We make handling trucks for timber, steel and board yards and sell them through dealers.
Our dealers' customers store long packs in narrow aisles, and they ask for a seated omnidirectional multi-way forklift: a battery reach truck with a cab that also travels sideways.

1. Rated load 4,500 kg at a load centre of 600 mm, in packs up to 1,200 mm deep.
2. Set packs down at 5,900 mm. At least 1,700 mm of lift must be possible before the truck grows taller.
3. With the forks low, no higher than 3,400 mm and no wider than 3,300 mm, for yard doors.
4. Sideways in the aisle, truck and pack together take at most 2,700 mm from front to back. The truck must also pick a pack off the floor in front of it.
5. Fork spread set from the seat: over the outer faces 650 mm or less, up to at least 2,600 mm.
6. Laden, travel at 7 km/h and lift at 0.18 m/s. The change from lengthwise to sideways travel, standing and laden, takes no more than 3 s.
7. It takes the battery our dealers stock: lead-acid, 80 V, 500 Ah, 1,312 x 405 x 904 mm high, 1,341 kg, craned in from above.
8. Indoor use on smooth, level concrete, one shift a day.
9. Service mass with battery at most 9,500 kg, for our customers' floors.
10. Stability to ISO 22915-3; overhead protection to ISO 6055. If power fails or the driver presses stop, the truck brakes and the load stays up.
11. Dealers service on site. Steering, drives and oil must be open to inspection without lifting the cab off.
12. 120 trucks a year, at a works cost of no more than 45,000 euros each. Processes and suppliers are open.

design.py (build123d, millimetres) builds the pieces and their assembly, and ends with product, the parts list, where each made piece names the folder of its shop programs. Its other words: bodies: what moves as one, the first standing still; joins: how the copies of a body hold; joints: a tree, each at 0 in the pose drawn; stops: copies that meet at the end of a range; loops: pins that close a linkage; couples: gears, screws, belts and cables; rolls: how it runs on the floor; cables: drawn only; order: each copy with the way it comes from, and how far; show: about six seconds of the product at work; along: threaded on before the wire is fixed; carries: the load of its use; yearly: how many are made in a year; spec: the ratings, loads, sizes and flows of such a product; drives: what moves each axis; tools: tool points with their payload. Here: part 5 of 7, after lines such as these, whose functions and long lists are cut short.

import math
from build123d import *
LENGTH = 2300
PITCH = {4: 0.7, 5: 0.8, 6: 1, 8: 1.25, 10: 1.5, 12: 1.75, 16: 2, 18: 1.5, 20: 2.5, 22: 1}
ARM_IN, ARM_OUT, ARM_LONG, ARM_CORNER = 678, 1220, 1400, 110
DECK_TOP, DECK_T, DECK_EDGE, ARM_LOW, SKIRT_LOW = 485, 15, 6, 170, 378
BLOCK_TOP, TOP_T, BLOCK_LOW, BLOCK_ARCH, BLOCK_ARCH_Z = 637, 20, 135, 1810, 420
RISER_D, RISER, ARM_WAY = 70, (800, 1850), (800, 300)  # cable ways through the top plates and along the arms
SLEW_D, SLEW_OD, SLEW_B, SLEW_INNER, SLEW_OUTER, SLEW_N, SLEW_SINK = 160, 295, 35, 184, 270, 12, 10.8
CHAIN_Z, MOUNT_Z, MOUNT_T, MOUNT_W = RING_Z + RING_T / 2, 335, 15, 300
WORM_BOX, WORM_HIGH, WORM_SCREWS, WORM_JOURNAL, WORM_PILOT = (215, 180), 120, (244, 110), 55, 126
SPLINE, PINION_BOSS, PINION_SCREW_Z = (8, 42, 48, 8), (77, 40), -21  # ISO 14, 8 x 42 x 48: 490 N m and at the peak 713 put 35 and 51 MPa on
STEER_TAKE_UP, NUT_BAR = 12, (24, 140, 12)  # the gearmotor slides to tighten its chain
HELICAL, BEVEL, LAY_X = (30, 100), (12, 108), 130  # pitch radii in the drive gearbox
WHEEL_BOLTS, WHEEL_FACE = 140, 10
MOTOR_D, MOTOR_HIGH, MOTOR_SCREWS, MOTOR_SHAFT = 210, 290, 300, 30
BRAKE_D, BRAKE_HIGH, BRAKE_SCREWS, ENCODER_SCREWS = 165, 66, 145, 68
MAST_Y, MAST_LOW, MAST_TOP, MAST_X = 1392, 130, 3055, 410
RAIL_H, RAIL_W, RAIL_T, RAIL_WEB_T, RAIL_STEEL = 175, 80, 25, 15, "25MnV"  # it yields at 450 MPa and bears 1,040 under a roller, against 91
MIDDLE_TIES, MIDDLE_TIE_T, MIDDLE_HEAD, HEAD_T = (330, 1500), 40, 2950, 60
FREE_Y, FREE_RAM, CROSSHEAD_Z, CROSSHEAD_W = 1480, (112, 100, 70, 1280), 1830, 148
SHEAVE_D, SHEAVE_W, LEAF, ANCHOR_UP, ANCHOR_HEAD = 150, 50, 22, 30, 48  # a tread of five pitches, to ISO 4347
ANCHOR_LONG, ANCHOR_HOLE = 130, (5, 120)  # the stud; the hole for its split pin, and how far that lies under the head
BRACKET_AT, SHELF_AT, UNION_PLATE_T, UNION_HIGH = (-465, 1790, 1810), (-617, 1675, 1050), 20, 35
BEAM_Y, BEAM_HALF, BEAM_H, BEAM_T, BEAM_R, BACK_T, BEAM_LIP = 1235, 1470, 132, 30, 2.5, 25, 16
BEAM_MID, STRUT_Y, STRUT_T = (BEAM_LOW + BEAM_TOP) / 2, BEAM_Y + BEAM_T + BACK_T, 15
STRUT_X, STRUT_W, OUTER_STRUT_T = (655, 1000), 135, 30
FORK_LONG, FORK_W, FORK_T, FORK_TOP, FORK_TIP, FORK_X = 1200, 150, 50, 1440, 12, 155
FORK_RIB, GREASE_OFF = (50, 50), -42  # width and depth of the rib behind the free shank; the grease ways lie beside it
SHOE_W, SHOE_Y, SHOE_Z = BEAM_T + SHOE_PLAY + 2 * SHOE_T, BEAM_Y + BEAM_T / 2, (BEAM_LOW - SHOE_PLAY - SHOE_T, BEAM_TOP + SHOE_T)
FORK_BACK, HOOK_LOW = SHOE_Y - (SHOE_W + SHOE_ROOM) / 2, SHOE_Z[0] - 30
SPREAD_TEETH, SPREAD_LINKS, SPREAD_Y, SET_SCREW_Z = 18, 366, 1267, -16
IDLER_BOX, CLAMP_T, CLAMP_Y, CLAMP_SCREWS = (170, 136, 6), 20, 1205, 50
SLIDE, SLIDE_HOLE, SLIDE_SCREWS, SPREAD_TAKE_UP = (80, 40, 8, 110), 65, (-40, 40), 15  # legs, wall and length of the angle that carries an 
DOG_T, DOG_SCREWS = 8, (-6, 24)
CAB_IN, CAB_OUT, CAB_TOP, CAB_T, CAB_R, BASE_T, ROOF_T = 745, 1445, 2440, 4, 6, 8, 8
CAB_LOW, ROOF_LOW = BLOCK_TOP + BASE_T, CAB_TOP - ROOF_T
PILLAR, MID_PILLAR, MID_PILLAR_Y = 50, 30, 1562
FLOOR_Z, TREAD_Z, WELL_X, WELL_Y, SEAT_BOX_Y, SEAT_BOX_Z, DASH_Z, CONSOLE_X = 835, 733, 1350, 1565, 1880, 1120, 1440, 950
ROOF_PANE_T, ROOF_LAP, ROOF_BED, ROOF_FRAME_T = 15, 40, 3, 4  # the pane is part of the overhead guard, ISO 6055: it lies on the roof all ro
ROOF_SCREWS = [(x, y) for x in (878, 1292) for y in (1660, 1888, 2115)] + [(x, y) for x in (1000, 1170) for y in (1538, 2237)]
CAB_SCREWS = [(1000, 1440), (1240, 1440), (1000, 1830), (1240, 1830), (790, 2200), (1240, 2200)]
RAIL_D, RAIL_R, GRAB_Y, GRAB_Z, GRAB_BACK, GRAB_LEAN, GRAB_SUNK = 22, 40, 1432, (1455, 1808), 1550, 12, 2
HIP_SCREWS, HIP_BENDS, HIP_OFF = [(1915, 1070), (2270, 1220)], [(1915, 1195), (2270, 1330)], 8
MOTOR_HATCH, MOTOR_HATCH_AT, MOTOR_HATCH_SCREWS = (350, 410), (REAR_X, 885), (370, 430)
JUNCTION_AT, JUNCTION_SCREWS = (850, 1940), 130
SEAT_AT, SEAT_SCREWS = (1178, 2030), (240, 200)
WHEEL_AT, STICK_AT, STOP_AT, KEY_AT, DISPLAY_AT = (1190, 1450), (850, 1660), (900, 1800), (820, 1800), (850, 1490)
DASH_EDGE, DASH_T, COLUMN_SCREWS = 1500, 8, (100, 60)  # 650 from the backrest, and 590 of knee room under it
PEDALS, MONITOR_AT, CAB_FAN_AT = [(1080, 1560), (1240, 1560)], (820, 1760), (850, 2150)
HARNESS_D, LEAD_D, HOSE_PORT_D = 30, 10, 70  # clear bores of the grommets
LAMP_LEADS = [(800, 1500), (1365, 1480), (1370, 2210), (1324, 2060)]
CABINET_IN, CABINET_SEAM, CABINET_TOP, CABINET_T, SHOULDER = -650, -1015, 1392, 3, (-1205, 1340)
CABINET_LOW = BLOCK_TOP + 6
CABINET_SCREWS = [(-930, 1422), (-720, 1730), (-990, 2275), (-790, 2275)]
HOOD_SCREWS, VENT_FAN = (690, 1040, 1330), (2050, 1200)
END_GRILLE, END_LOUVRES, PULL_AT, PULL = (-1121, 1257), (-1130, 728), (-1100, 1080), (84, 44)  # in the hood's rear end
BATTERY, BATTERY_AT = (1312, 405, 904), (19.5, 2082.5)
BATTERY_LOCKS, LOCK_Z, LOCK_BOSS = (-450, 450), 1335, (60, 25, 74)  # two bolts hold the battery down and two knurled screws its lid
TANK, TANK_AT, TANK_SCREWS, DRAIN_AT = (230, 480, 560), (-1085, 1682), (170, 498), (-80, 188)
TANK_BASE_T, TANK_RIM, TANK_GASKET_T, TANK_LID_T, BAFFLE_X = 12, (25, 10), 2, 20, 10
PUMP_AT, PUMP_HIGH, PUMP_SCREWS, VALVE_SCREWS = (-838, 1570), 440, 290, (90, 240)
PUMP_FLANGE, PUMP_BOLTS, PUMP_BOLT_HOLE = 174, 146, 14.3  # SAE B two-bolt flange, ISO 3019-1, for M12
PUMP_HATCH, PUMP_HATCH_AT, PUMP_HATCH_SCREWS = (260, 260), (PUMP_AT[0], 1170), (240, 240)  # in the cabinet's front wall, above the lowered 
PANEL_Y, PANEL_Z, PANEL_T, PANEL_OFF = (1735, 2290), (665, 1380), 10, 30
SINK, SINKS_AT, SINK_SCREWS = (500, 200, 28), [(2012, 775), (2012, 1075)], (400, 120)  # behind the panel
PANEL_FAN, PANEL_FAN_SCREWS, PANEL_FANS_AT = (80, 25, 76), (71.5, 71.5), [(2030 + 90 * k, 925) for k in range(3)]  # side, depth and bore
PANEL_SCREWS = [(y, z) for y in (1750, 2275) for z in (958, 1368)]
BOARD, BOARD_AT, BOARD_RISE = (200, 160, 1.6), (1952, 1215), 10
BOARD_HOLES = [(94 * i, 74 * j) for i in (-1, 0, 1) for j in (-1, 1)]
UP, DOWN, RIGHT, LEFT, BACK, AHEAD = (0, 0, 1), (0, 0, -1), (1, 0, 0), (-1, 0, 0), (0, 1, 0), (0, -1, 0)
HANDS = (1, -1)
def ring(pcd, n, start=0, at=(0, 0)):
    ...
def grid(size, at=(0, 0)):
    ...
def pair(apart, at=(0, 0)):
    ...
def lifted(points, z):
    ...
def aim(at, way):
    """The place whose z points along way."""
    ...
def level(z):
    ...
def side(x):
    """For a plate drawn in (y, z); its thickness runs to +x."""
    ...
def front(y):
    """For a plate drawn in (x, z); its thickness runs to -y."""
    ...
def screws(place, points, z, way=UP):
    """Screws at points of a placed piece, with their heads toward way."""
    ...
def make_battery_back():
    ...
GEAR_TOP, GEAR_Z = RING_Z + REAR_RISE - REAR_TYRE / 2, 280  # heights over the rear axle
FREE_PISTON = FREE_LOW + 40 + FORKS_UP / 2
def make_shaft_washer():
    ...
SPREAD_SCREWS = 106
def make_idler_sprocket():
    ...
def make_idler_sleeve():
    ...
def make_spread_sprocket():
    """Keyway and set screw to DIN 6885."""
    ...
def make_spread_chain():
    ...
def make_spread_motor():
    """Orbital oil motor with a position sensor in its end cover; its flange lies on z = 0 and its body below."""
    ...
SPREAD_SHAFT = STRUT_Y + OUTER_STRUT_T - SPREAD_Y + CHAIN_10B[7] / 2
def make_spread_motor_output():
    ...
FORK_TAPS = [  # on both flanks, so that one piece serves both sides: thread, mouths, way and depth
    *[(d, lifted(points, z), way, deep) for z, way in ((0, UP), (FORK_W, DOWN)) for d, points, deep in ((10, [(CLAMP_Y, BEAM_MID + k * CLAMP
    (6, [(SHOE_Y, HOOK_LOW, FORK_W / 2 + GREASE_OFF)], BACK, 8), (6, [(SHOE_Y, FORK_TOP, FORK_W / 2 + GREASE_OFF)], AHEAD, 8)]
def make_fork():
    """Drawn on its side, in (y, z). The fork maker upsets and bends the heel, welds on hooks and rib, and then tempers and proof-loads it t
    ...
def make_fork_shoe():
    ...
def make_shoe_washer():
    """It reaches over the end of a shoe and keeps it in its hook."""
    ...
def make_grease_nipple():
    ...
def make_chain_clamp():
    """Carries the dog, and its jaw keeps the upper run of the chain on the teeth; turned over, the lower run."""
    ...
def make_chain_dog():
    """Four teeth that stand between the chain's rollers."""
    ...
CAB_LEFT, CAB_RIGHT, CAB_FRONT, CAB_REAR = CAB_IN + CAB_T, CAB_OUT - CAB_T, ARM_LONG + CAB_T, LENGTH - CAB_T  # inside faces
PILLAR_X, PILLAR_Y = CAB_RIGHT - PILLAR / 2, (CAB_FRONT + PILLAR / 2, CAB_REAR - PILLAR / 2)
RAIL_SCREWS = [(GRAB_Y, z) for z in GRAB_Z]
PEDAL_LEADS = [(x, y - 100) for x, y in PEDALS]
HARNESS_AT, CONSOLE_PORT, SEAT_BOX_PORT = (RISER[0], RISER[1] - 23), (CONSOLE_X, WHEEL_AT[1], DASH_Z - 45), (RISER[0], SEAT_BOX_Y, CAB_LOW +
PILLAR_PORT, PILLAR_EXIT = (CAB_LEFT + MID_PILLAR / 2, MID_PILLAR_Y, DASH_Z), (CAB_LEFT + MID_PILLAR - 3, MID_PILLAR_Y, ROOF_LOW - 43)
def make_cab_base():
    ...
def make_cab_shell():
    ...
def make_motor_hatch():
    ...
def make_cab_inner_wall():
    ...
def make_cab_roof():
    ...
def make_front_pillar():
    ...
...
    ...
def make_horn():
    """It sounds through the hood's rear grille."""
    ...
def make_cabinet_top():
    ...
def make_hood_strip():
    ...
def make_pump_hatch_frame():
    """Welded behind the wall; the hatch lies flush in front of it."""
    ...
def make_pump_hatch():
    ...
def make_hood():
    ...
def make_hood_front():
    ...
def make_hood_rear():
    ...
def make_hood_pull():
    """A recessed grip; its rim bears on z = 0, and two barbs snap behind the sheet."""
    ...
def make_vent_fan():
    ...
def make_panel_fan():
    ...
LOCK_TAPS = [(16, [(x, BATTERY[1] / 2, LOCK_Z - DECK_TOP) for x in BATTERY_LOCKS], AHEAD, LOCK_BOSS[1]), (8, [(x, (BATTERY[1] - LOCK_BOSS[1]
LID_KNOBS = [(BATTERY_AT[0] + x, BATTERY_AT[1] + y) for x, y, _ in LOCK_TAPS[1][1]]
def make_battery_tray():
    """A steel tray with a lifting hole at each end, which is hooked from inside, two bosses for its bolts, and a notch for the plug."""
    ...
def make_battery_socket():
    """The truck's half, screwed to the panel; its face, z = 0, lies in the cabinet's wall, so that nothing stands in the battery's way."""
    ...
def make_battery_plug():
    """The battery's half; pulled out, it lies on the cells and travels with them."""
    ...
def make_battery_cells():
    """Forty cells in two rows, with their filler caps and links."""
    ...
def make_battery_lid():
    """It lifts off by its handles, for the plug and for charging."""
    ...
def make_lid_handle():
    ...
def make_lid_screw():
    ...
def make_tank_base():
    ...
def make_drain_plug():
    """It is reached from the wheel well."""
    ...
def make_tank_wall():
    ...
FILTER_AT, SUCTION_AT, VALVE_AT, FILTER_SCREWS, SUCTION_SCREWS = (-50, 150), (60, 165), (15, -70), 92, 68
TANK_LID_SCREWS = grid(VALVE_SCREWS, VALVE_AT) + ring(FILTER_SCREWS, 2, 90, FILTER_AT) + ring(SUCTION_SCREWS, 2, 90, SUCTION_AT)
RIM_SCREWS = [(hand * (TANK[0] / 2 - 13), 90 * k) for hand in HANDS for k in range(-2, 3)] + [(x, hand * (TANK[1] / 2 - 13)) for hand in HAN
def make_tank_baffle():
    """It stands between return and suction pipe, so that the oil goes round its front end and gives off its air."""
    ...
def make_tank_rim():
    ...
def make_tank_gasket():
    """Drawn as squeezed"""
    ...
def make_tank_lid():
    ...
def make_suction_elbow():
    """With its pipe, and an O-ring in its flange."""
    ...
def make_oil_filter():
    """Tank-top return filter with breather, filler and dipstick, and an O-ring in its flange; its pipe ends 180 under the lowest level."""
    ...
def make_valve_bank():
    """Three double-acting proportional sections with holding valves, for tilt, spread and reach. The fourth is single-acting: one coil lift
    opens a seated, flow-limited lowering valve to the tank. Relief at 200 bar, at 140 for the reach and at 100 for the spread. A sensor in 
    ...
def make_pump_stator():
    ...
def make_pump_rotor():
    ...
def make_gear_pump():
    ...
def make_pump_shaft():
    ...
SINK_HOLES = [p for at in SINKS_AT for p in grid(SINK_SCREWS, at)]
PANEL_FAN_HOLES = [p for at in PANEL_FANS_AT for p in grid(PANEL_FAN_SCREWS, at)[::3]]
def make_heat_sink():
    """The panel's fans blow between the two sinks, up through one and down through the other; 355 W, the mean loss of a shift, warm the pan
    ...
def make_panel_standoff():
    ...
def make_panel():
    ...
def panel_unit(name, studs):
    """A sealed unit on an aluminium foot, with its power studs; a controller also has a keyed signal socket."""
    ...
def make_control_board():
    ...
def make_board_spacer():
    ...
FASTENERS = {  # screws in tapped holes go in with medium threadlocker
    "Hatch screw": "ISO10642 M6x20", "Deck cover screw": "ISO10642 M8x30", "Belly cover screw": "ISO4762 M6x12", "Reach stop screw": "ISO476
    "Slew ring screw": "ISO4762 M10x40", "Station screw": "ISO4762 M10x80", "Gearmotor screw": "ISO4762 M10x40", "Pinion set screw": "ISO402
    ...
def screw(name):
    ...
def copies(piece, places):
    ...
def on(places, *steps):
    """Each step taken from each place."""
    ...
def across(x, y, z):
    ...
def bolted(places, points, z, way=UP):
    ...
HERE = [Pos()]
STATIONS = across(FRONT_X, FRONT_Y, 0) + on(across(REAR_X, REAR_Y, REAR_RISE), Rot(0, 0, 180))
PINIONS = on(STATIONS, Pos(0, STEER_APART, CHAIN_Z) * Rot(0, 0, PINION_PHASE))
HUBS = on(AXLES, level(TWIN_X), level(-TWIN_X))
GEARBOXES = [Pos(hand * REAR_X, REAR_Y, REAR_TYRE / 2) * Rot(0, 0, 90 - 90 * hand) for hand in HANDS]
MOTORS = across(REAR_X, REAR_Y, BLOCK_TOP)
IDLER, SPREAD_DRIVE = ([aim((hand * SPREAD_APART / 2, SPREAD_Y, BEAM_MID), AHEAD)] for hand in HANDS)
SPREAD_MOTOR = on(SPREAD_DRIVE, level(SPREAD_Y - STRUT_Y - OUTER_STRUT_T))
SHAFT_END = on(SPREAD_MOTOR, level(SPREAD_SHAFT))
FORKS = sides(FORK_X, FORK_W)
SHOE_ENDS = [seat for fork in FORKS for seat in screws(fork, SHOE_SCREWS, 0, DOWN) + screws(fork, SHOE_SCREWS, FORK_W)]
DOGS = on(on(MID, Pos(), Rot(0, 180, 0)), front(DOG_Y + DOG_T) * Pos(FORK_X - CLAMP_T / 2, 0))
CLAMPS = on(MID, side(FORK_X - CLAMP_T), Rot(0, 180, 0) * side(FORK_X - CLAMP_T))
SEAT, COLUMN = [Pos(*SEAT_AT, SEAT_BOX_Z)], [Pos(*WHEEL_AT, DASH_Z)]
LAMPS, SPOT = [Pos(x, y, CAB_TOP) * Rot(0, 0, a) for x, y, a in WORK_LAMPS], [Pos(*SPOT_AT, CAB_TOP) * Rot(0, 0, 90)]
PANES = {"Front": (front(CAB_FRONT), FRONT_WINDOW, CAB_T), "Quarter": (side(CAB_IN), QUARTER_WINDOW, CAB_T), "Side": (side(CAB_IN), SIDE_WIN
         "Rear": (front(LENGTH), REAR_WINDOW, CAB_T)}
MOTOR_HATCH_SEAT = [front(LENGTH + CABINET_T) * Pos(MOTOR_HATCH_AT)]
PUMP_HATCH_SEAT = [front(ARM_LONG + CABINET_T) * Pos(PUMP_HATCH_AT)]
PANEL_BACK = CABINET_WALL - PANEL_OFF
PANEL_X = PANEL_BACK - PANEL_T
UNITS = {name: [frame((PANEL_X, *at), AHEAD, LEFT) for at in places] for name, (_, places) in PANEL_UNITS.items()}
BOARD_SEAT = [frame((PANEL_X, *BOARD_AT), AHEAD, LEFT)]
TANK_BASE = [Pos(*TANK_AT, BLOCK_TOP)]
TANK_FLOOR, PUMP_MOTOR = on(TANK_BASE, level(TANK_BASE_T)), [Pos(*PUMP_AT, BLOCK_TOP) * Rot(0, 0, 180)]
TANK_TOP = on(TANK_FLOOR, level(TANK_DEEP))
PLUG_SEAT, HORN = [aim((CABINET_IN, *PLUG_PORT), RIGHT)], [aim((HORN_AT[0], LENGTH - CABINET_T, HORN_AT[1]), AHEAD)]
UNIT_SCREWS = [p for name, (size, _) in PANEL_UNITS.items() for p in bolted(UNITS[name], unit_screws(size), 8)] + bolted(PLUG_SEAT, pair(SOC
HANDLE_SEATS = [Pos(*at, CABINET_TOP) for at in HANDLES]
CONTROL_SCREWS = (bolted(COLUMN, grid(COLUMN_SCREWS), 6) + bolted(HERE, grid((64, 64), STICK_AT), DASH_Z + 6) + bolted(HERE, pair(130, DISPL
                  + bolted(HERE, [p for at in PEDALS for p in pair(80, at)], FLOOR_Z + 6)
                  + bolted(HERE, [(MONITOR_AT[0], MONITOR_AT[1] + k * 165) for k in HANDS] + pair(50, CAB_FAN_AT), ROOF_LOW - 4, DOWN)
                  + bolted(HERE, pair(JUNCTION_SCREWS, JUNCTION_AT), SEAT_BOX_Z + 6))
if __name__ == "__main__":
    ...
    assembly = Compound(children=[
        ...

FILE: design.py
        *copies(screw("Take-up screw"), screws(aim((BEAM_HALF, SPREAD_Y, BEAM_MID), RIGHT), [(0, z) for z in SLIDE_SCREWS], 8)),  # Take-up screw
        *copies(make_idler_sprocket(), IDLER),  # Idler sprocket
        *copies(make_idler_sleeve(), IDLER),  # Idler sleeve
        *copies(screw("Idler bolt"), on(IDLER, level(12))),  # Idler bolt
        *copies(screw("Idler nut"), bolted(IDLER, [(0, 0)], SPREAD_Y - STRUT_Y - OUTER_STRUT_T, DOWN)),  # Idler nut
        *copies(make_spread_sprocket(), SPREAD_DRIVE),  # Spread sprocket
        *copies(screw("Sprocket set screw"), on(SPREAD_DRIVE, aim((27.5, 0, SET_SCREW_Z), RIGHT))),  # Sprocket set screw
        *copies(make_shaft_washer(), SHAFT_END),  # Shaft washer
        *copies(screw("Shaft end screw"), on(SHAFT_END, level(3))),  # Shaft end screw
        SPREAD_DRIVE[0] * make_spread_chain(),  # Spread chain-1
        *copies(make_spread_motor(), SPREAD_MOTOR),  # Spread motor
        *copies(make_spread_motor_output(), SPREAD_MOTOR),  # Spread motor output
        *copies(screw("Spread motor screw"), bolted(SPREAD_MOTOR, ring(SPREAD_SCREWS, 2, 90), -12, DOWN)),  # Spread motor screw
        *copies(make_fork(), FORKS),  # Fork
        *copies(make_fork_shoe(), on(across(FORK_X + FORK_W / 2, SHOE_Y, 0), level(SHOE_Z[0]), level(SHOE_Z[1]) * Rot(180, 0, 0))),  # Fork shoe
        *copies(make_shoe_washer(), SHOE_ENDS),  # Shoe washer
        *copies(screw("Shoe screw"), on(SHOE_ENDS, level(2))),  # Shoe screw
        *copies(make_grease_nipple(), on(across(FORK_X + FORK_W / 2, SHOE_Y, 0), aim((GREASE_OFF, 0, HOOK_LOW), DOWN), Pos(GREASE_OFF, 0, FORK_TOP))),  # Grease nipple
        *copies(make_chain_clamp(), CLAMPS),  # Chain clamp
        *copies(screw("Clamp screw"), bolted(CLAMPS, [(CLAMP_Y, k * CLAMP_SCREWS / 2) for k in HANDS], 0, DOWN)),  # Clamp screw
        *copies(make_chain_dog(), DOGS),  # Chain dog
        *copies(screw("Dog screw"), bolted(DOGS, [(0, z) for z in DOG_SCREWS], 0, DOWN)),  # Dog screw

        level(BLOCK_TOP) * make_cab_base(),  # Cab base-1
        *copies(screw("Cab screw"), bolted(HERE, CAB_SCREWS, CAB_LOW)),  # Cab screw
        Pos() * make_cab_shell(),  # Cab shell-1
        *copies(make_motor_hatch(), MOTOR_HATCH_SEAT),  # Motor hatch
        *copies(screw("Motor hatch screw"), bolted(MOTOR_HATCH_SEAT, grid(MOTOR_HATCH_SCREWS), 0, DOWN)),  # Motor hatch screw
        side(CAB_IN) * make_cab_inner_wall(),  # Cab inner wall-1
        level(ROOF_LOW) * make_cab_roof(),  # Cab roof-1
        Pos(PILLAR_X, PILLAR_Y[0], CAB_LOW) * make_front_pillar(),  # Front pillar-1
        Pos(PILLAR_X, PILLAR_Y[1], CAB_LOW) * make_rear_pillar(),  # Rear pillar-1
        Pos(CAB_LEFT + MID_PILLAR / 2, MID_PILLAR_Y, DASH_Z) * make_mid_pillar(),  # Mid pillar-1
        level(FLOOR_Z - CAB_T) * make_cab_floor(),  # Cab floor-1
        level(FLOOR_Z) * make_floor_mat(),  # Floor mat-1
        level(CAB_LOW) * make_well_wall(),  # Well wall-1
        level(TREAD_Z - CAB_T) * make_well_tread(),  # Well tread-1
        level(TREAD_Z) * make_tread_mat(),  # Tread mat-1
        Pos() * make_seat_box(),  # Seat box-1
        Pos() * make_seat_box_nose(),  # Seat box nose-1
        Pos() * make_console(),  # Console-1
        level(DASH_Z - DASH_T) * make_dash(),  # Dash-1
        *copies(grommet(HARNESS_D, CAB_T), [aim((*HARNESS_AT, FLOOR_Z), DOWN), aim(CONSOLE_PORT, LEFT)]),  # Harness grommet
        *copies(grommet(LEAD_D, ROOF_T), bolted(HERE, LAMP_LEADS, ROOF_LOW)),  # Roof grommet
        *copies(grommet(LEAD_D, CAB_T), bolted(HERE, PEDAL_LEADS, FLOOR_Z - CAB_T) + [aim(PILLAR_PORT, DOWN)]),  # Lead grommet
        aim(SEAT_BOX_PORT, BACK) * grommet(RISER_D, CAB_T),  # Seat box grommet-1
        aim(PILLAR_EXIT, RIGHT) * grommet(LEAD_D, 3),  # Pillar grommet-1
        PANES["Front"][0] * pane(*PANES["Front"][1:], CAB_IN),  # Front pane-1
        PANES["Front"][0] * glazing_rubber(*PANES["Front"][1:], CAB_LEFT + 4),  # Front rubber-1
        PANES["Quarter"][0] * pane(*PANES["Quarter"][1:], CAB_FRONT),  # Quarter pane-1
        PANES["Quarter"][0] * glazing_rubber(*PANES["Quarter"][1:], CAB_FRONT),  # Quarter rubber-1
        PANES["Side"][0] * pane(*PANES["Side"][1:]),  # Side pane-1
        PANES["Side"][0] * glazing_rubber(*PANES["Side"][1:]),  # Side rubber-1
        PANES["Rear"][0] * pane(*PANES["Rear"][1:]),  # Rear pane-1
        PANES["Rear"][0] * glazing_rubber(*PANES["Rear"][1:]),  # Rear rubber-1
        level(CAB_TOP + ROOF_BED) * make_roof_pane(),  # Roof pane-1
        level(CAB_TOP) * make_roof_rubber(),  # Roof rubber-1
        level(CAB_TOP + ROOF_BED + ROOF_PANE_T) * make_roof_frame(),  # Roof frame-1
        *copies(screw("Roof screw"), bolted(HERE, ROOF_SCREWS, CAB_TOP + ROOF_BED + ROOF_PANE_T + ROOF_FRAME_T)),  # Roof screw
        Pos() * make_grab_rail(),  # Grab rail-1
        Pos() * make_hip_rail(),  # Hip rail-1
        *copies(make_hip_rail_foot(), screws(side(0), RAIL_SCREWS, CAB_OUT)),  # Grab rail foot
        *copies(screw("Rail screw"), screws(side(0), RAIL_SCREWS, RAIL_X + RAIL_D / 2 - GRAB_SUNK)),  # Rail screw
        *copies(screw("Rail nut"), screws(side(0), RAIL_SCREWS, CAB_RIGHT - 3, DOWN)),  # Rail nut
        *copies(make_hip_rail_foot(), screws(side(0), HIP_SCREWS, CAB_OUT)),  # Hip rail foot
        *copies(screw("Hip rail screw"), screws(side(0), HIP_SCREWS[:1], CAB_RIGHT, DOWN) + screws(side(0), HIP_SCREWS[1:], CAB_RIGHT - 3, DOWN)),  # Hip rail screw

        *copies(make_seat_base(), SEAT),  # Seat base
        *copies(make_seat_cushion(), SEAT),  # Seat cushion
        *copies(make_seat_back(), on(SEAT, SEAT_BACK)),  # Seat back
        *copies(make_belt_buckle(), SEAT),  # Belt buckle
        *copies(screw("Seat screw"), bolted(SEAT, grid(SEAT_SCREWS), -CAB_T, DOWN)),  # Seat screw
        *copies(make_steering_column(), COLUMN),  # Steering column
        *copies(make_steering_wheel(), on(COLUMN, WHEEL_LEAN)),  # Steering wheel
        Pos(*STICK_AT, DASH_Z) * make_joystick(),  # Joystick-1
        Pos(*DISPLAY_AT, DASH_Z) * make_display(),  # Display-1
        Pos(*STOP_AT, DASH_Z) * make_emergency_stop(),  # Emergency stop-1
        Pos(*KEY_AT, DASH_Z) * make_key_switch(),  # Key switch-1
        *copies(make_switch_contacts(), [Pos(*at, DASH_Z - CAB_T) for at in (STOP_AT, KEY_AT)]),  # Switch contacts
        *copies(make_pedal(), [Pos(*at, FLOOR_Z) for at in PEDALS]),  # Pedal
        Pos(*MONITOR_AT, ROOF_LOW) * make_monitor(),  # Monitor-1
        Pos(*CAB_FAN_AT, ROOF_LOW) * make_cab_fan(),  # Cab fan-1
        Pos(*JUNCTION_AT, SEAT_BOX_Z) * make_junction_box(),  # Junction box-1
        *copies(screw("Control screw"), CONTROL_SCREWS),  # Control screw
        *copies(make_work_lamp(), LAMPS),  # Work lamp
        *copies(make_work_lamp_lens(), LAMPS),  # Work lamp lens
        *copies(make_blue_spot(), SPOT),  # Blue spot
        *copies(make_blue_spot_lens(), SPOT),  # Blue spot lens
        *copies(screw("Lamp screw"), bolted(LAMPS + SPOT, [(0, 0)], -ROOF_T, DOWN)),  # Lamp screw

        level(BLOCK_TOP) * make_cabinet_base(),  # Cabinet base-1
        *copies(screw("Cabinet screw"), bolted(HERE, CABINET_SCREWS, CABINET_LOW)),  # Cabinet screw
        Pos() * make_cabinet_wall(),  # Cabinet wall-1
        aim((CABINET_IN, *HOSE_PORT), LEFT) * grommet(HOSE_PORT_D, CABINET_T),  # Hose grommet-1
        level(SHELF_AT[2]) * make_hose_shelf(),  # Hose shelf-1
        *copies(make_horn(), HORN),  # Horn
        *copies(screw("Horn screw"), bolted(HORN, [(0, 0)], -CABINET_T, DOWN)),  # Horn screw
        level(CABINET_TOP - CABINET_T) * make_cabinet_top(),  # Cabinet top-1
        *copies(make_hood_strip(), [front(ARM_LONG + CABINET_T + HOOD_STRIP_T), front(LENGTH - CABINET_T)]),  # Hood strip
        *copies(make_pump_hatch_frame(), on(PUMP_HATCH_SEAT, level(-HOOD_STRIP_T))),  # Pump hatch frame
        *copies(make_pump_hatch(), PUMP_HATCH_SEAT),  # Pump hatch
        *copies(screw("Pump hatch screw"), bolted(PUMP_HATCH_SEAT, grid(PUMP_HATCH_SCREWS), CABINET_T)),  # Pump hatch screw
        Pos() * make_hood(),  # Hood-1
        front(ARM_LONG + CABINET_T) * make_hood_front(),  # Hood front-1
        front(LENGTH) * make_hood_rear(),  # Hood rear-1
        aim((PULL_AT[0], LENGTH, PULL_AT[1]), BACK) * make_hood_pull(),  # Hood pull-1
        *copies(screw("Hood screw"), [aim((CABINET_SEAM - 20, y, z), way) for y, way in ((ARM_LONG, AHEAD), (LENGTH, BACK)) for z in HOOD_SCREWS]),  # Hood screw
        HOOD_FACE * Pos(*VENT_FAN, CABINET_T) * make_vent_fan(),  # Vent fan-1
        *copies(screw("Fan screw"), screws(HOOD_FACE, grid(FAN_SCREWS, VENT_FAN), 0, DOWN)),  # Fan screw
        side(PANEL_X) * make_panel(),  # Panel-1
        *copies(make_panel_standoff(), screws(side(0), PANEL_SCREWS, PANEL_BACK)),  # Panel standoff
        *copies(screw("Standoff screw"), screws(side(0), PANEL_SCREWS, CABINET_IN)),  # Standoff screw
        *copies(screw("Panel screw"), screws(side(0), PANEL_SCREWS, PANEL_X, DOWN)),  # Panel screw
        *copies(make_heat_sink(), screws(side(0), SINKS_AT, PANEL_BACK)),  # Heat sink
        *copies(screw("Sink screw"), screws(side(0), SINK_HOLES, PANEL_BACK + 5)),  # Sink screw
        *copies(make_panel_fan(), screws(side(0), PANEL_FANS_AT, PANEL_X, DOWN)),  # Panel fan
        *copies(screw("Panel fan screw"), screws(side(0), PANEL_FAN_HOLES, PANEL_X - PANEL_FAN[1], DOWN)),  # Panel fan screw
        *copies(panel_unit("Pump inverter", 5), UNITS["Pump inverter"]),  # Pump inverter
        *copies(panel_unit("Traction inverter", 5), UNITS["Traction inverter"]),  # Traction inverter
        *copies(panel_unit("Steering controller", 5), UNITS["Steering controller"]),  # Steering controller
        *copies(panel_unit("Converter", 4), UNITS["Converter"]),  # Converter
        *copies(panel_unit("Contactor", 2), UNITS["Contactor"]),  # Contactor
        *copies(panel_unit("Main fuse", 2), UNITS["Main fuse"]),  # Main fuse
        *copies(panel_unit("Minus bar", 2), UNITS["Minus bar"]),  # Minus bar
        *copies(panel_unit("Fuse block", 7), UNITS["Fuse block"]),  # Fuse block
        *copies(panel_unit("Precharge", 2), UNITS["Precharge"]),  # Precharge
        *copies(make_battery_socket(), PLUG_SEAT),  # Battery socket
        *copies(screw("Unit screw"), UNIT_SCREWS),  # Unit screw
        *copies(make_control_board(), on(BOARD_SEAT, level(BOARD_RISE))),  # Control board
        *copies(make_board_spacer(), bolted(BOARD_SEAT, BOARD_HOLES, 0)),  # Board spacer
        *copies(screw("Board screw"), bolted(BOARD_SEAT, BOARD_HOLES, BOARD_RISE + BOARD[2])),  # Board screw
        *copies(make_tank_base(), TANK_BASE),  # Tank base
        *copies(screw("Tank screw"), bolted(TANK_BASE, grid(TANK_SCREWS), TANK_BASE_T)),  # Tank screw
        *copies(make_drain_plug(), bolted(TANK_BASE, [DRAIN_AT], 0, DOWN)),  # Drain plug
        *copies(make_tank_wall(), on(TANK_FLOOR, Pos(), Rot(0, 0, 180))),  # Tank wall
        *copies(make_tank_baffle(), on(TANK_FLOOR, side(BAFFLE_X))),  # Tank baffle
        *copies(make_tank_rim(), on(TANK_FLOOR, level(TANK[2]))),  # Tank rim
        *copies(make_tank_gasket(), on(TANK_FLOOR, level(TANK[2] + TANK_RIM[1]))),  # Tank gasket
        *copies(screw("Tank rim screw"), bolted(TANK_TOP, RIM_SCREWS, 0)),  # Tank rim screw
        *copies(make_tank_lid(), on(TANK_TOP, level(-TANK_LID_T))),  # Tank lid
        *copies(make_oil_filter(), on(TANK_TOP, Pos(FILTER_AT))),  # Oil filter
        *copies(make_valve_bank(), on(TANK_TOP, Pos(VALVE_AT))),  # Valve bank
        *copies(make_suction_elbow(), on(TANK_TOP, Pos(SUCTION_AT))),  # Suction elbow
        *copies(screw("Tank lid screw"), bolted(TANK_TOP, TANK_LID_SCREWS, 10)),  # Tank lid screw
        *copies(make_pump_stator(), PUMP_MOTOR),  # Pump stator
        *copies(make_pump_rotor(), PUMP_MOTOR),  # Pump rotor
        *copies(make_gear_pump(), on(PUMP_MOTOR, level(PUMP_HIGH))),  # Gear pump
        *copies(make_pump_shaft(), on(PUMP_MOTOR, level(PUMP_HIGH))),  # Pump shaft
        *copies(screw("Pump screw"), bolted(PUMP_MOTOR, pair(PUMP_BOLTS), PUMP_HIGH + 14)),  # Pump screw
        Pos(*BATTERY_AT, DECK_TOP) * make_battery_tray(),  # Battery tray-1
        Pos(*BATTERY_AT, DECK_TOP) * make_battery_cells(),  # Battery cells-1
        *copies(make_battery_plug(), PLUG_SEAT),  # Battery plug
        front(LENGTH) * make_battery_back(),  # Battery back-1
        *copies(screw("Battery back screw"), [aim((BATTERY_AT[0] + x, LENGTH, LOCK_Z), BACK) for x in BATTERY_LOCKS]),  # Battery back screw
        Pos() * make_battery_lid(),  # Battery lid-1
        *copies(make_lid_handle(), HANDLE_SEATS),  # Lid handle
        *copies(screw("Handle screw"), bolted(HANDLE_SEATS, pair(120), -CABINET_T, DOWN)),  # Handle screw
        *copies(make_lid_screw(), bolted(HERE, LID_KNOBS, CABINET_TOP)),  # Lid screw
    ])


# ---------------------------------------------------------------- product
FRAME, RED, BLACK = "#46607c paint", "#d8321a paint", "black paint"
S355, S235, C45 = "structural steel S355", "mild steel S235", "steel C45"
RAILS = "Outer rail, Rail head, Middle web, Middle front flange, Middle rear flange, Inner web, Inner front flange, Inner rear flange"


def made(material, finish, names):
    return {name: {"folder": name.lower().replace(" ", "_"), "material": material, "finish": finish} for name in names.split(", ")}


def unit(sold_as, finish, material="steel", **grams):
    """The pieces of one bought unit, each with its mass."""
    return {name.replace("_", " "): {"bought": sold_as, "finish": finish, "material": material, "grams": g} for name, g in grams.items()}


def tapped(d, starts, way, deep, male=False):
    return [{"male": male, "d": d, "pitch": PITCH[d], "from": list(p), "to": list(Vector(p) + Vector(way) * deep)} for p in starts]


PIECES = {
    **made(S355, FRAME, "Deck, Right deck, Arm skirt, Right arm skirt, Hatch frame, Hatch, Deck cover, Bearing seat, Reach channel, Reach stop, Arm web, Rack guard, Arm bulkhead, Arm floor, "
           "Gearmotor plate, Block front, Right block front, Block floor, Right block floor, Block bulkhead, Right block bulkhead, Block side, Block inner wall, Top plate, Right top plate, "
           "Rear plate, Cross plate, Cross floor, Battery floor, Battery kerb, Step cheek, Fork crown, Fork cheek, Trolley side, Trolley web, Trolley lid, Trolley beam, Foot stub, Head stub, "
           "Stub plate, End boss, Mast sole, Mast foot, Head side, Outer tie, Top tie, Middle tie, Middle head, Sheave cheek, Inner tie, Inner foot, Cylinder collar, Carrier plate, Roller plate, "
           "Chain lug, Carrier ear, Beam, Beam back, Strut, End strut, Motor strut, Centre plate, Frame cheek, Top bar, Idler end, Idler slide, Roller stub, "
           "Right bearing seat, Deck frame, Deck hatch, Battery back, Battery side, Hose bracket, Mast stop, Inner head tie, Carrier rib, Ear block, Trolley stub, Head gusset, Axle keeper"),
    **made(S355, FRAME, RAILS),
    **made(S235, FRAME, "Belly cover, Step tread, Pulley guard, Camera box, Idler box, Tank base, Tank wall, Tank lid, Tank baffle, Tank rim, Cable trough, Block hatch"),
    **made(S355, BLACK, "Front hub, Axle cap, Chain clamp, Chain dog, Nut bar"),
    **made(S235, RED, "Cab base, Cab shell, Cab inner wall, Cab roof, Front pillar, Rear pillar, Mid pillar, Cab floor, Well wall, Well tread, Seat box, Console, Dash, "
           "Cabinet base, Cabinet wall, Cabinet top, Hood strip, Hood, Hood front, Hood rear, Motor hatch, Battery lid, Seat box nose, Roof frame, Hose shelf, Pump hatch frame, Pump hatch"),
    **made(S235, BLACK, "Grab rail, Hip rail"),
    **made(S355, "blackened steel", "Steering hub, Hub spacer, Twin spacer, Cheek spacer, Sheave spacer, Pulley sleeve"),
    **made(C45, "blackened steel", "Steering sprocket, Reach pinion, Sheave"),
    **made("hardened shaft steel", "steel", "Cross shaft"),
    **made(C45, "steel", "Rack, Front axle"),
    **made("wear steel 450 HB", "steel", "Wear strip"),
    **made("alloy steel 42CrMo4", "steel", "Pivot pin, Tilt pin, Crosshead pin"),
    **made("phosphor bronze", "bronze", "Fork shoe"),
    **made("rubber NBR", "black rubber", "Tank gasket"),
    **made("PC", "clear", "Roof pane"),
    **made("acetal (POM)", "black plastic", "Hose pulley"),
    **made("rubber", "black rubber", "Floor mat, Tread mat"),
    **made("aluminium 5052-H32", "aluminium", "Panel"),
    **made("FR4", "green plastic", "Control board"),
    **{name: {"bought": standard} for name, standard in FASTENERS.items()},
    **unit("crossed roller slewing ring 160 x 295 x 35, sealed", "steel", Slew_outer_ring=7000, Slew_inner_ring=5000),
    **unit("roller chain 20B-1, 50 pitches", "blackened steel", Steering_chain=5900),
    **unit("roller chain 10B-1, 366 pitches", "blackened steel", Spread_chain=5400),
    **unit("AC helical worm gear motor 80 V 2.2 kW, 110:1, splined shaft 8 x 42 x 48", "dark grey paint", Steering_gearmotor=26000, Steering_output=7500),
    **unit("sprocket 20B-1, 11 teeth, hardened, splined bore 8 x 42 x 48", "blackened steel", Steering_pinion=1600),
    **unit("magnetic scale ring 262 x 338 x 5, absolute track 20 wide", "steel", "stainless steel", Scale_ring=1380),
    **unit("absolute read head for a magnetic ring, 24 V, CAN, IP67", "black plastic", "PBT-GF30", Angle_sensor=150),
    **unit("sprocket 10B-1, 18 teeth, keyed bore 25", "blackened steel", Spread_sprocket=650),
    **unit("idler sprocket 10B-1, 18 teeth, with ball bearing", "blackened steel", Idler_sprocket=430, Idler_sleeve=120),
    **unit("magnetic multi-turn absolute encoder 24 V, CAN, IP67", "black plastic", "PBT-GF30", Encoder=120),
    **unit("press-on tyre 343 x 127 x 203.2", "black rubber", "polyurethane rubber on a steel band", Front_tyre=15500),
    **unit("press-on tyre 457 x 229 x 308", "black rubber", "rubber on a steel band", Rear_tyre=42000),
    **unit("drive wheel rim 308 x 229, 6 holes on 140", BLACK, Rear_rim=31000),
    **unit("sealed ball bearing 6310-2RS, 50 x 110 x 27", "steel", Hub_bearing_outer=600, Hub_bearing_inner=480),
    **unit("sealed cylindrical roller bearing NNF 5008 C3, 40 x 68 x 38", "steel", Sheave_bearing_outer=290, Sheave_bearing_inner=240),
    **unit("mast roller bearing 60 x 124.5 x 40, sealed", "steel", Roller_outer=1700, Roller_inner=1200),
    **unit("mast roller bearing 60 x 118 x 40, sealed", "steel", Trolley_roller_outer=1450, Trolley_roller_inner=1050),
    **unit("side thrust roller 34 x 24 in its holder 48 x 34, sealed", "steel", Side_roller_holder=320, Side_roller=150),
    **unit("shim ring 35 x 45 x 1, steel, DIN 988", "steel", Side_roller_shim=5),
    **unit("forged fork 150 x 50 x 1200 with welded hooks and back rib, 2,250 kg at 600, ISO 2330", BLACK, "alloy steel 42CrMo4", Fork=132000),
    **unit("large washer ISO7093 M8, 24 x 2", "zinc steel", Shoe_washer=6),
    **unit("grease nipple DIN 71412 A M6", "zinc steel", Grease_nipple=3),
    **unit("draw-wire encoder 7.5 m, 24 V, CAN, IP67", "black plastic", "aluminium", Height_encoder=1100),
    **unit("bulkhead union 12 L, M18 x 1.5, 315 bar", "zinc steel", Hose_union=120),
    **unit("screw plug DIN 908 M18 x 1.5 with sealing ring", "zinc steel", Drain_plug=32),
    **unit("horn 24 V 20 W", "black plastic", Horn=260),
    **unit("recessed grip 84 x 44, snap-in", "black plastic", "PA6", Hood_pull=20),
    **unit("knurled screw DIN 464 M8 x 16", "zinc steel", Lid_screw=58),
    **unit("spacer sleeve 17 x 30 x 25", "zinc steel", Carriage_stop=94),
    **unit("shim ring 50 x 62 x 1, steel, DIN 988", "steel", Shim_ring=8),
    **unit("large washer ISO7093 M12, 37 x 3", "zinc steel", Shaft_washer=22),
    **unit("helical bevel wheel gearbox, 30:1", "dark grey paint", Drive_gearbox=62000, Gearbox_input=2200, Gearbox_lay_shaft=7500, Gearbox_output=16000),
    **unit("AC traction motor 80 V 7 kW", "dark grey paint", Traction_stator=42000, Traction_rotor=18000),
    **unit("spring-applied brake 24 V 40 W, 60 N m", "blackened steel", Brake=7000, Brake_disc=900),
    **unit("AC pump motor 80 V 25.4 kW", "dark grey paint", Pump_stator=85000, Pump_rotor=40000),
    **unit("gear pump 45 cm3, 250 bar, SAE B", "aluminium", "aluminium", Gear_pump=7700, Pump_shaft=1300),
    **unit("proportional valve bank 24 V: 1 single-acting lift and lower section with a pressure sensor, 3 double-acting with holding valves, relief 200 bar", "blackened steel", Valve_bank=16000),
    **unit("tank-top return filter with breather, dipstick and down pipe", "black plastic", "aluminium", Oil_filter=1500),
    **unit("flanged suction elbow DN32 with pipe and O-ring", "zinc steel", Suction_elbow=1900),
    **unit("hollow-shaft orbital oil motor 250 cm3 with counterbalance valve and CAN position sensor", BLACK, Reach_motor=11500, Reach_motor_output=4200),
    **unit("orbital oil motor 100 cm3 with CAN position sensor", BLACK, Spread_motor=3400, Spread_motor_output=1000),
    **unit("hydraulic lift cylinder 70/60 x 2250 with burst valve", FRAME, Main_barrel=29000, Main_rod=62000),
    **unit("hydraulic lift cylinder 100/70 x 1000 with crosshead and burst valve", FRAME, Free_barrel=27000, Free_rod=49000),
    **unit("hydraulic tilt cylinder 70/35 x 30 with counterbalance valve", FRAME, Tilt_barrel=7200, Tilt_rod=2600),
    **unit("grooved pin ISO 8740 12 x 60", "steel", Cross_pin=53),
    **unit("wrapped bush 35 x 39 x 30", "bronze", "bronze", Shaft_bush=55),
    **unit("PTFE-lined wrapped bush 40 x 44 x 40", "bronze", "bronze", Pivot_bush=85),
    **unit("external circlip DIN 471 40 x 1.75", "blackened steel", "spring steel", Pivot_circlip=6),
    **unit("external circlip DIN 471 30 x 1.5", "blackened steel", "spring steel", Tilt_circlip=3),
    **unit("leaf chain anchor bolt M20 for BL844, class 10.9, cross-drilled", "zinc steel", Chain_anchor=650),
    "Split pin": {"bought": "cotter pin for a 5 hole, 32 long, zinc-plated", "finish": "zinc steel", "material": "mild steel", "grams": 6, "set": True},
    **unit("wireless fork camera with its own battery", "black plastic", "aluminium", Camera=450),
    **unit("camera monitor 24 V 8 W", "black plastic", "ABS", Monitor=1100),
    **{f"{name} pane": {"bought": f"toughened glass {t} mm, {name.lower()} pane", "finish": "clear", "material": "glass"} for name, (_, _, t) in PANES.items()},
    **{f"{name} rubber": {"bought": f"glazing rubber, H section, for the {name.lower()} pane", "finish": "black rubber", "material": "rubber EPDM"} for name in PANES},
    "Roof rubber": {"bought": "glazing rubber, bed with an edge lip, for the roof pane", "finish": "black rubber", "material": "rubber EPDM"},
    **unit("suspension seat with seat switch and belt", "black plastic", "vinyl on steel", Seat_base=11000, Seat_cushion=5000, Seat_back=6000, Belt_buckle=400),
    **unit("steering wheel unit with absolute encoder 24 V", "black plastic", "PA6-GF30", Steering_column=2200, Steering_wheel=700),
    **unit("multifunction handle 24 V, CAN", "black plastic", "PA6-GF30", Joystick=650),
    **unit("display 24 V 3 W, CAN", "black plastic", "ABS", Display=350),
    **unit("emergency stop button 22 mm, 24 V 10 A", "red plastic", "PA6", Emergency_stop=45),
    **unit("key switch 22 mm, 24 V 10 A", "black plastic", "PA6", Key_switch=60),
    **unit("fixing ring with two contact blocks 24 V 10 A", "black plastic", "PA6", Switch_contacts=40),
    **unit("pedal with Hall sensor 5 V", "black plastic", "PA6-GF30", Pedal=800),
    **unit("cab fan 24 V 12 W", "black plastic", "ABS", Cab_fan=700),
    **unit("LED work lamp 24 V 27 W", "black plastic", "aluminium", Work_lamp=560, Work_lamp_lens=40),
    **unit("LED blue spot 24 V 10 W", "black plastic", "aluminium", Blue_spot=620, Blue_spot_lens=60),
    **unit("fan 120 x 38, 24 V 6 W", "black plastic", "PBT-GF30", Vent_fan=300),
    **unit("fan 80 x 25, 24 V 3 W", "black plastic", "PBT-GF30", Panel_fan=90),
    **unit("finned heat sink 500 x 200 x 28", "aluminium", "aluminium", Heat_sink=2340),
    **unit("hexagon standoff M6 x 30, female-female, 10 across flats", "zinc steel", Panel_standoff=14),
    **unit("junction box 24 V with ten keyed sockets", "black plastic", "PA6-GF30", Junction_box=300),
    **unit("AC inverter 80 V 650 A, CAN", "black plastic", "aluminium", Pump_inverter=6800),
    **unit("AC inverter 80 V 350 A, CAN", "black plastic", "aluminium", Traction_inverter=2900),
    **unit("AC steering controller 80 V 80 A, CAN", "black plastic", "aluminium", Steering_controller=1200),
    **unit("DC converter 80 V to 24 V 500 W, fused", "aluminium", "aluminium", Converter=1500),
    **unit("line contactor 80 V 600 A, coil 24 V", "black plastic", "PBT-GF30", Contactor=1400),
    **unit("fuse 80 V 600 A in its holder, with a tap fused at 10 A", "black plastic", "PBT-GF30", Main_fuse=320),
    **unit("precharge relay 80 V with a resistor of 22 ohm, coil 24 V", "aluminium", "aluminium", Precharge=250),
    **unit("fuse block 80 V, two fuses of 250 A and four of 60 A", "black plastic", "PBT-GF30", Fuse_block=550),
    **unit("insulated busbar 80 V 600 A", "black plastic", "PBT-GF30", Minus_bar=450),
    **unit("spacer sleeve 8.4 x 25 x 8", "blackened steel", Hip_rail_foot=27, Grab_rail_foot=27),
    **unit("spacer sleeve 4.3 x 8 x 10", "aluminium", "aluminium", Board_spacer=1),
    **unit("spacer sleeve 6.6 x 12 x 64", "zinc steel", Camera_spacer=40),
    **{f"{name} grommet": {"bought": f"grommet, bore {d}, for a wall of {t}", "finish": "black rubber", "material": "rubber EPDM"}
       for name, d, t in (("Harness", HARNESS_D, CAB_T), ("Roof", LEAD_D, ROOF_T), ("Lead", LEAD_D, CAB_T), ("Pillar", LEAD_D, 3), ("Seat box", RISER_D, CAB_T), ("Plate", RISER_D, TOP_T),
                          ("Hose", HOSE_PORT_D, CABINET_T))},
    **unit("lead-acid traction battery 80 V 500 Ah", "dark grey paint", Battery_tray=141000, Battery_cells=1200000),
    **unit("battery connector DIN 43589, 80 V 640 A", "black plastic", "PA6-GF30", Battery_plug=1000, Battery_socket=900),
    **unit("bow handle 120, M8", "black plastic", "PA6-GF30", Lid_handle=90),
}
for name, finish in (("Work lamp lens", "white plastic"), ("Blue spot lens", "#b9c6f0 plastic"), ("Main rod", "chrome"), ("Free rod", "blackened steel"), ("Tilt rod", "chrome"), ("Belt buckle", "red plastic")):
    PIECES[name]["finish"] = finish
for name in RAILS.split(", "):
    PIECES[name]["grade"] = f"{RAIL_STEEL} mast steel, yield 450 MPa"
PIECES["Pivot circlip"]["flexible"] = PIECES["Tilt circlip"]["flexible"] = True
for name, threads in {
    "Emergency stop": tapped(22, [(0, 0, 0)], DOWN, CAB_T + 10, True),
    "Key switch": tapped(22, [(0, 0, 0)], DOWN, CAB_T + 10, True),
    "Switch contacts": tapped(22, [(0, 0, 0)], DOWN, 12),
    "Steering gearmotor": tapped(4, lifted(pair(ENCODER_SCREWS), -WORM_HIGH), UP, 12),
    "Steering pinion": tapped(8, [(SPLINE[2] / 2 + 0.2, 0, PINION_SCREW_Z)], RIGHT, 14),
    "Spread sprocket": tapped(8, [(15.8, 0, SET_SCREW_Z)], RIGHT, 12),
    "Drive gearbox": tapped(10, lifted(ring(SLEW_INNER, SLEW_N), GEAR_TOP), DOWN, 28),
    "Gearbox output": tapped(16, lifted(ring(WHEEL_BOLTS, 6), WHEEL_FACE), DOWN, 25.9),
    "Traction stator": tapped(8, lifted(ring(BRAKE_SCREWS, 3, 90), MOTOR_HIGH), DOWN, 20),
    "Brake": tapped(4, lifted(pair(ENCODER_SCREWS), BRAKE_HIGH), DOWN, 12),
    "Pump stator": tapped(12, lifted(pair(PUMP_BOLTS), PUMP_HIGH), DOWN, 24),
    "Main barrel": tapped(16, [(0, 0, 0)], UP, 30),
    "Free barrel": tapped(16, [(0, 0, 0)], UP, 30),
    "Main rod": tapped(16, [(0, 0, MIDDLE_HEAD - MAST_LOW - 40)], DOWN, 36),
    "Free rod": tapped(8, lifted(pair(60), CROSSHEAD_Z - FREE_PISTON + 45), DOWN, 18) + tapped(6, [(0, 40, CROSSHEAD_Z - FREE_PISTON)], AHEAD, 20),
    "Chain anchor": tapped(20, [(0, 0, ANCHOR_UP - 5)], DOWN, ANCHOR_LONG - 5, True),
    "Panel standoff": tapped(6, [(0, 0, 0)], UP, PANEL_OFF),
    "Camera": tapped(5, lifted(pair(84), 0), DOWN, 12),
    "Seat base": tapped(8, lifted(grid(SEAT_SCREWS), 0), UP, 20),
    "Work lamp": tapped(8, [(0, 0, 0)], UP, 14),
    "Blue spot": tapped(8, [(0, 0, 0)], UP, 14),
    "Vent fan": tapped(4, lifted(grid(FAN_SCREWS), 0), UP, 38),
    "Lid handle": tapped(8, lifted(pair(120), 0), UP, 16),
    "Lid screw": tapped(8, [(0, 0, 0)], DOWN, 16, True),
    "Horn": tapped(8, [(0, 0, 0)], UP, 16),
    "Hose union": tapped(18, [(0, 0, 0)], DOWN, UNION_PLATE_T + 15, True),
    "Drain plug": tapped(18, [(0, 0, 0)], DOWN, 12, True),
    "Grease nipple": tapped(6, [(0, 0, 0)], DOWN, 5.5, True),
    "Spread motor output": tapped(12, [(0, 0, SPREAD_SHAFT)], DOWN, 22),
    "Fork": [thread for taps in FORK_TAPS for thread in tapped(*taps)],
    "Battery tray": [thread for taps in LOCK_TAPS for thread in tapped(*taps)],
}.items():
    PIECES[name]["threads"] = threads


def c(name, *numbers):
    """The names of copies."""
    return [f"{name}-{k}" for k in numbers or (1,)]


def lot(name, count, k=1):
    """The k-th set of count copies."""
    return c(name, *range(count * (k - 1) + 1, count * k + 1))


def each(names, k=1):
    return [f"{name}-{k}" for name in names.split(", ")]


def handed(name, k):
    return c(name if k == 1 else "Right " + name.lower())


BODIES, JOINS, JOINTS, COUPLES, LOOPS, STOPS_MET, DRIVES = {"chassis": []}, [], [], [], [], [], []


def put(way, travel, names, **joins):
    """One step; weld=, press=, glue= or snap= name the copies that it is joined to."""
    JOINS.extend([a, b, kind] for kind, others in joins.items() for a in names for b in others)
    return {"put": names, "from": list(way), "travel": travel}


def put_by(path, names, **joins):
    put(UP, 0, names, **joins)
    return {"put": names, "path": [list(move) for move in path]}


def threaded(*names):
    """A chain, laid round its wheels and closed with a connecting link; or a glazing rubber, drawn in with a cord."""
    return {"put": list(names), "in_place": "threaded"}


def group(name, way, travel, *steps):
    return [{"group": name, "steps": list(steps)}, {"put": ["@" + name], "from": list(way), "travel": travel}]


def joint(name, kind, parent, members, at, axis, **more):
    BODIES[name] = members
    JOINTS.append({"name": name, "type": kind, "on": parent, "moves": name, "at": list(at.position if isinstance(at, Location) else at), "axis": list(axis), **more})


def drive(name, by, rated, peak, speed, brake=True):
    DRIVES.append({"joint": name, "by": by, "rated": rated, "peak": peak, "speed": speed, "brake": brake})


def ways(k):
    """Outward and inward on side k."""
    return (RIGHT, LEFT) if k % 2 else (LEFT, RIGHT)


def side_frame(k):
    """One arm with its half of the rear block; all seams are MAG fillets."""
    out, inward = ways(k)
    rail, web, walls = c("Reach channel", k), c("Arm web", k), c("Arm bulkhead", k, k + 2)
    skirt, seat, block_front, floor, bulkhead = (handed(name, k) for name in ("Arm skirt", "Bearing seat", "Block front", "Block floor", "Block bulkhead"))
    return [
        put(UP, 10, rail), put(inward, 60, c("Wear strip", k), weld=rail), put(DOWN, 40, c("Rack", k), weld=rail), put(DOWN, 40, c("Rack guard", k), weld=rail), put(out, 30, web, weld=rail),
        put(out, 30, seat, weld=rail), put(out, 500, walls, weld=rail + web), put(out, 400, c("Gearmotor plate", k), weld=walls),
        put(DOWN, 40, c("Arm floor", k), weld=web + walls), put(out, 620, block_front, weld=rail + web + c("Arm floor", k)),
        *group(f"skirt {k}", (out[0], -1, 0), 900, put(UP, 10, skirt, weld=block_front + seat + c("Arm floor", k) + rail), put(inward, 30, c("Hatch frame", k), weld=skirt)),
        put(UP, 190, c("Deck frame", k), weld=walls), put(UP, 170, handed("Deck", k), weld=skirt + rail + block_front + c("Deck frame", k)), put(DOWN, 40, floor, weld=block_front + web), put(out, 560, bulkhead, weld=floor + web + rail),
        put(UP, 130, c("Gearmotor plate", k + 2), weld=block_front + bulkhead), put(out, 40, c("Block side", k), weld=block_front + floor + bulkhead),
        put(UP, 160, c("Block inner wall", k), weld=rail + block_front), put(UP, 160, c("Cable trough", k), weld=rail + web),
        put(UP, 40, handed("Top plate", k), weld=block_front + c("Block side", k) + c("Block inner wall", k)),
    ]


def chassis():
    webs, inner, tops, kerb = lot("Arm web", 2), lot("Block inner wall", 2), c("Top plate") + c("Right top plate"), c("Battery kerb")
    return [
        *group("left frame", UP, 10, *side_frame(1)), put(LEFT, 30, c("Cross plate"), weld=webs), put(LEFT, 30, c("Cross floor"), weld=webs + c("Cross plate")),
        *group("right frame", LEFT, 100, *side_frame(2)), put(UP, 180, c("Battery floor"), weld=inner), put(UP, 170, kerb, weld=inner + c("Battery floor")),
        put(BACK, 30, c("Rear plate"), weld=webs + tops + lot("Block side", 2) + c("Battery floor") + c("Cross floor")),
        put(BACK, 30, c("Battery back"), weld=c("Rear plate") + tops[:1]), put(UP, 780, lot("Battery side", 2), weld=kerb + c("Battery back")),
        put(RIGHT, 30, lot("Step cheek", 2), weld=c("Block side")), put(RIGHT, 150, c("Step tread"), weld=lot("Step cheek", 2)),
        put(UP, 40, c("Plate grommet", 1), snap=tops[:1]), put(UP, 40, c("Plate grommet", 2), snap=tops[1:]),
    ]


def circlip_on(way, kind, k, pin=None, then=BACK):
    return put_by([Vector(way) * 10, Vector(then) * 400], c(f"{kind} circlip", k), snap=pin or c(f"{kind} pin", k))


def front_wheel(k, out, inward):
    rings = [each("Hub bearing outer, Hub bearing inner", n) for n in (2 * k - 1, 2 * k)]
    JOINS.extend([outer, f"Front hub-{k}", "press"] for outer, _ in rings)
    return group(f"front wheel {k}", inward, 60, put(UP, 10, c("Front hub", k)), put(out, 140, c("Front tyre", k), press=c("Front hub", k)),
                 put(out, 50, rings[0]), put(inward, 100, c("Hub spacer", k)), put(inward, 50, rings[1]))

def station(k):
    """Stations 1 and 2 are at the arm tips, 3 and 4 drive."""
    out, inward = ways(k)
    name, j = ("left front", "right front", "left rear", "right rear")[k - 1], (k - 1) % 2 + 1
    steering, at = f"{name} steering", STATIONS[k - 1]
    turning = each("Slew inner ring, Steering hub, Steering sprocket, Scale ring", k) + lot("Station screw", SLEW_N, k) + lot("Scale screw", 4, k)
    steps = [put(DOWN, 480, each("Slew outer ring, Slew inner ring", k)), put(DOWN, 480, lot("Slew ring screw", SLEW_N, k)),
             put(DOWN, 480, c("Angle sensor", k)), put(DOWN, 480, lot("Sensor screw", 2, k)), put(DOWN, 460, c("Steering hub", k)),
             *group(f"steering sprocket {k}", DOWN, 440, put(UP, 10, c("Steering sprocket", k)), put(UP, 20, c("Scale ring", k)), put(UP, 30, lot("Scale screw", 4, k)))]
    if k < 3:
        turning += each("Fork crown, Front axle, Axle keeper, Axle cap, Twin spacer", k) + [n for piece, count in (("Fork cheek", 2), ("Axle cap screw", 4), ("Hub bearing inner", 4), ("Hub spacer", 2), ("Cheek spacer", 2)) for n in lot(piece, count, k)]
        turning += lot("Shim ring", 2, k)
        steps += group(f"wheel fork {k}", DOWN, 300, put(UP, 10, c("Fork crown", k)), put(DOWN, 30, lot("Fork cheek", 2, k), weld=c("Fork crown", k)), put(inward, 30, c("Axle keeper", k), weld=c("Fork cheek", k + 1)),
                       *group(f"twin wheel {k}", DOWN, 360, *front_wheel(2 * k - 1, out, inward), put(inward, 60, c("Twin spacer", k)), *front_wheel(2 * k, out, inward),
                              put(out, 30, c("Cheek spacer", 2 * k - 1)), put(inward, 30, c("Cheek spacer", 2 * k)), put(out, 30, c("Shim ring", 2 * k - 1)), put(inward, 30, c("Shim ring", 2 * k))),
                       put(out, 360, c("Front axle", k)), put(out, 40, c("Axle cap", k)), put(out, 60, lot("Axle cap screw", 4, k)))
    else:
        turning += c("Drive gearbox", j)
        steps += group(f"drive unit {j}", DOWN, 500, put(UP, 10, each("Drive gearbox, Gearbox input, Gearbox lay shaft, Gearbox output", j)),
                       *group(f"rear wheel {j}", out, 240, put(UP, 10, c("Rear rim", j)), put(out, 240, c("Rear tyre", j), press=c("Rear rim", j))), put(out, 170, lot("Wheel bolt", 6, j)))
    aside, along = at.x_axis.direction * (MOUNT_W - WORM_SCREWS[0] + NUT_BAR[0] + 10) / 2, at.y_axis.direction
    steps += [put(UP, 140, lot("Station screw", SLEW_N, k)),
              *[put_by([aside * way, (0, 0, -60), aside * -way, (0, 0, -450)], c("Nut bar", n)) for n, way in ((2 * k - 1, -1), (2 * k, 1))],
              *[step for n in (2 * k - 1, 2 * k) for step in (*group(f"jack {n}", along, 10, put(UP, 10, c("Jack screw", n)), put(-along, 40, c("Jack nut", n)))[:-1],
                                                              put_by([along * 70, (0, 0, -500)], [f"@jack {n}"]))],
              *group(f"gearmotor {k}", DOWN, 440, put(UP, 10, each("Steering gearmotor, Steering output", k)), put(UP, 50, c("Steering pinion", k)),
                     put(PINIONS[k - 1].x_axis.direction, 150, c("Pinion set screw", k)), put(DOWN, 30, c("Encoder", k)), put(DOWN, 40, lot("Encoder screw", 2, k))),
              put(DOWN, 400, lot("Gearmotor screw", 4, k)), threaded(f"Steering chain-{k}"),
              put(DOWN, 30, c("Belly cover", k)), put(DOWN, 40, lot("Belly cover screw", 4, k))]
    joint(steering, "hinge", "chassis", turning, at, (DOWN, UP, UP, DOWN)[k - 1], range=[-45, 135])
    joint(f"{name} pinion", "hinge", "chassis", each("Steering output, Steering pinion, Pinion set screw", k), PINIONS[k - 1], UP)
    COUPLES.append({"follows": f"{name} pinion", "drive": steering, "between": each("Steering pinion, Steering sprocket", k), "belt": f"Steering chain-{k}"})
    drive(steering, each("Steering gearmotor, Steering output", k), 1650, 2400, 47, False)  # no brake: the worm holds the angle
    if k < 3:
        for n, place in ((2 * k - 1, "outer"), (2 * k, "inner")):
            joint(f"{name} {place} wheel", "hinge", steering, each("Front hub, Front tyre", n) + lot("Hub bearing outer", 2, n), HUBS[n - 1], RIGHT)
        return steps + [put(UP, 30, each("Deck cover, Deck hatch", k)), put(UP, 40, lot("Deck cover screw", 4, k) + c("Deck cover screw", *range(3 + 6 * k, 9 + 6 * k))),
                        put(out, 30, c("Hatch", k)), put(out, 40, lot("Hatch screw", 4, k))]
    wheel, lay, motor = f"{name} wheel", f"{name} lay shaft", f"{name} motor"
    joint(wheel, "hinge", steering, each("Gearbox output, Rear rim, Rear tyre", j) + lot("Wheel bolt", 6, j), GEARBOXES[j - 1], RIGHT)
    joint(lay, "hinge", steering, c("Gearbox lay shaft", j), GEARBOXES[j - 1] * Pos(-LAY_X, 0, 0), UP)
    joint(motor, "hinge", steering, each("Gearbox input, Traction rotor, Brake disc", j), MOTORS[j - 1], UP)
    COUPLES.append({"follows": lay, "drive": wheel, "ratio": inward[0] * BEVEL[1] / BEVEL[0], "between": each("Gearbox lay shaft, Gearbox output", j), "unit": True})
    COUPLES.append({"follows": motor, "drive": lay, "ratio": -HELICAL[1] / HELICAL[0], "between": each("Gearbox input, Gearbox lay shaft", j), "unit": True})
    drive(wheel, each("Traction stator, Traction rotor", j), 670, 1700, 558)
    DRIVES[-1]["with"] = steering
    return steps + [put(UP, 60, each("Traction stator, Traction rotor", j)), put(UP, 320, lot("Motor screw", 4, j)), put(UP, 90, each("Brake, Brake disc", j)),
                    put(UP, 100, lot("Brake screw", 3, j)), put(UP, 30, c("Encoder", j + 4)), put(UP, 40, lot("Encoder screw", 2, j + 4)),
                    put(out, 30, c("Block hatch", j)), put(out, 40, lot("Block hatch screw", 4, j))]


CARRIED = {"reach": (1, 2, 3, 4, 7, 8), "main lift": (5, 6, 15, 16), "free lift": (9, 10, 11, 12), "inner mast": (13, 14)}  # the rollers of each body; odd ones are on the cab side


def roller(k):
    """Outer and inner ring of the k-th of all sixteen rollers."""
    return each("Trolley roller outer, Trolley roller inner", k) if k < 5 else each("Roller outer, Roller inner", k - 4)


def stub(k):
    return [(lot("Trolley stub", 4) + lot("Foot stub", 2) + lot("Head stub", 2) + lot("Roller stub", 8))[k - 1]]
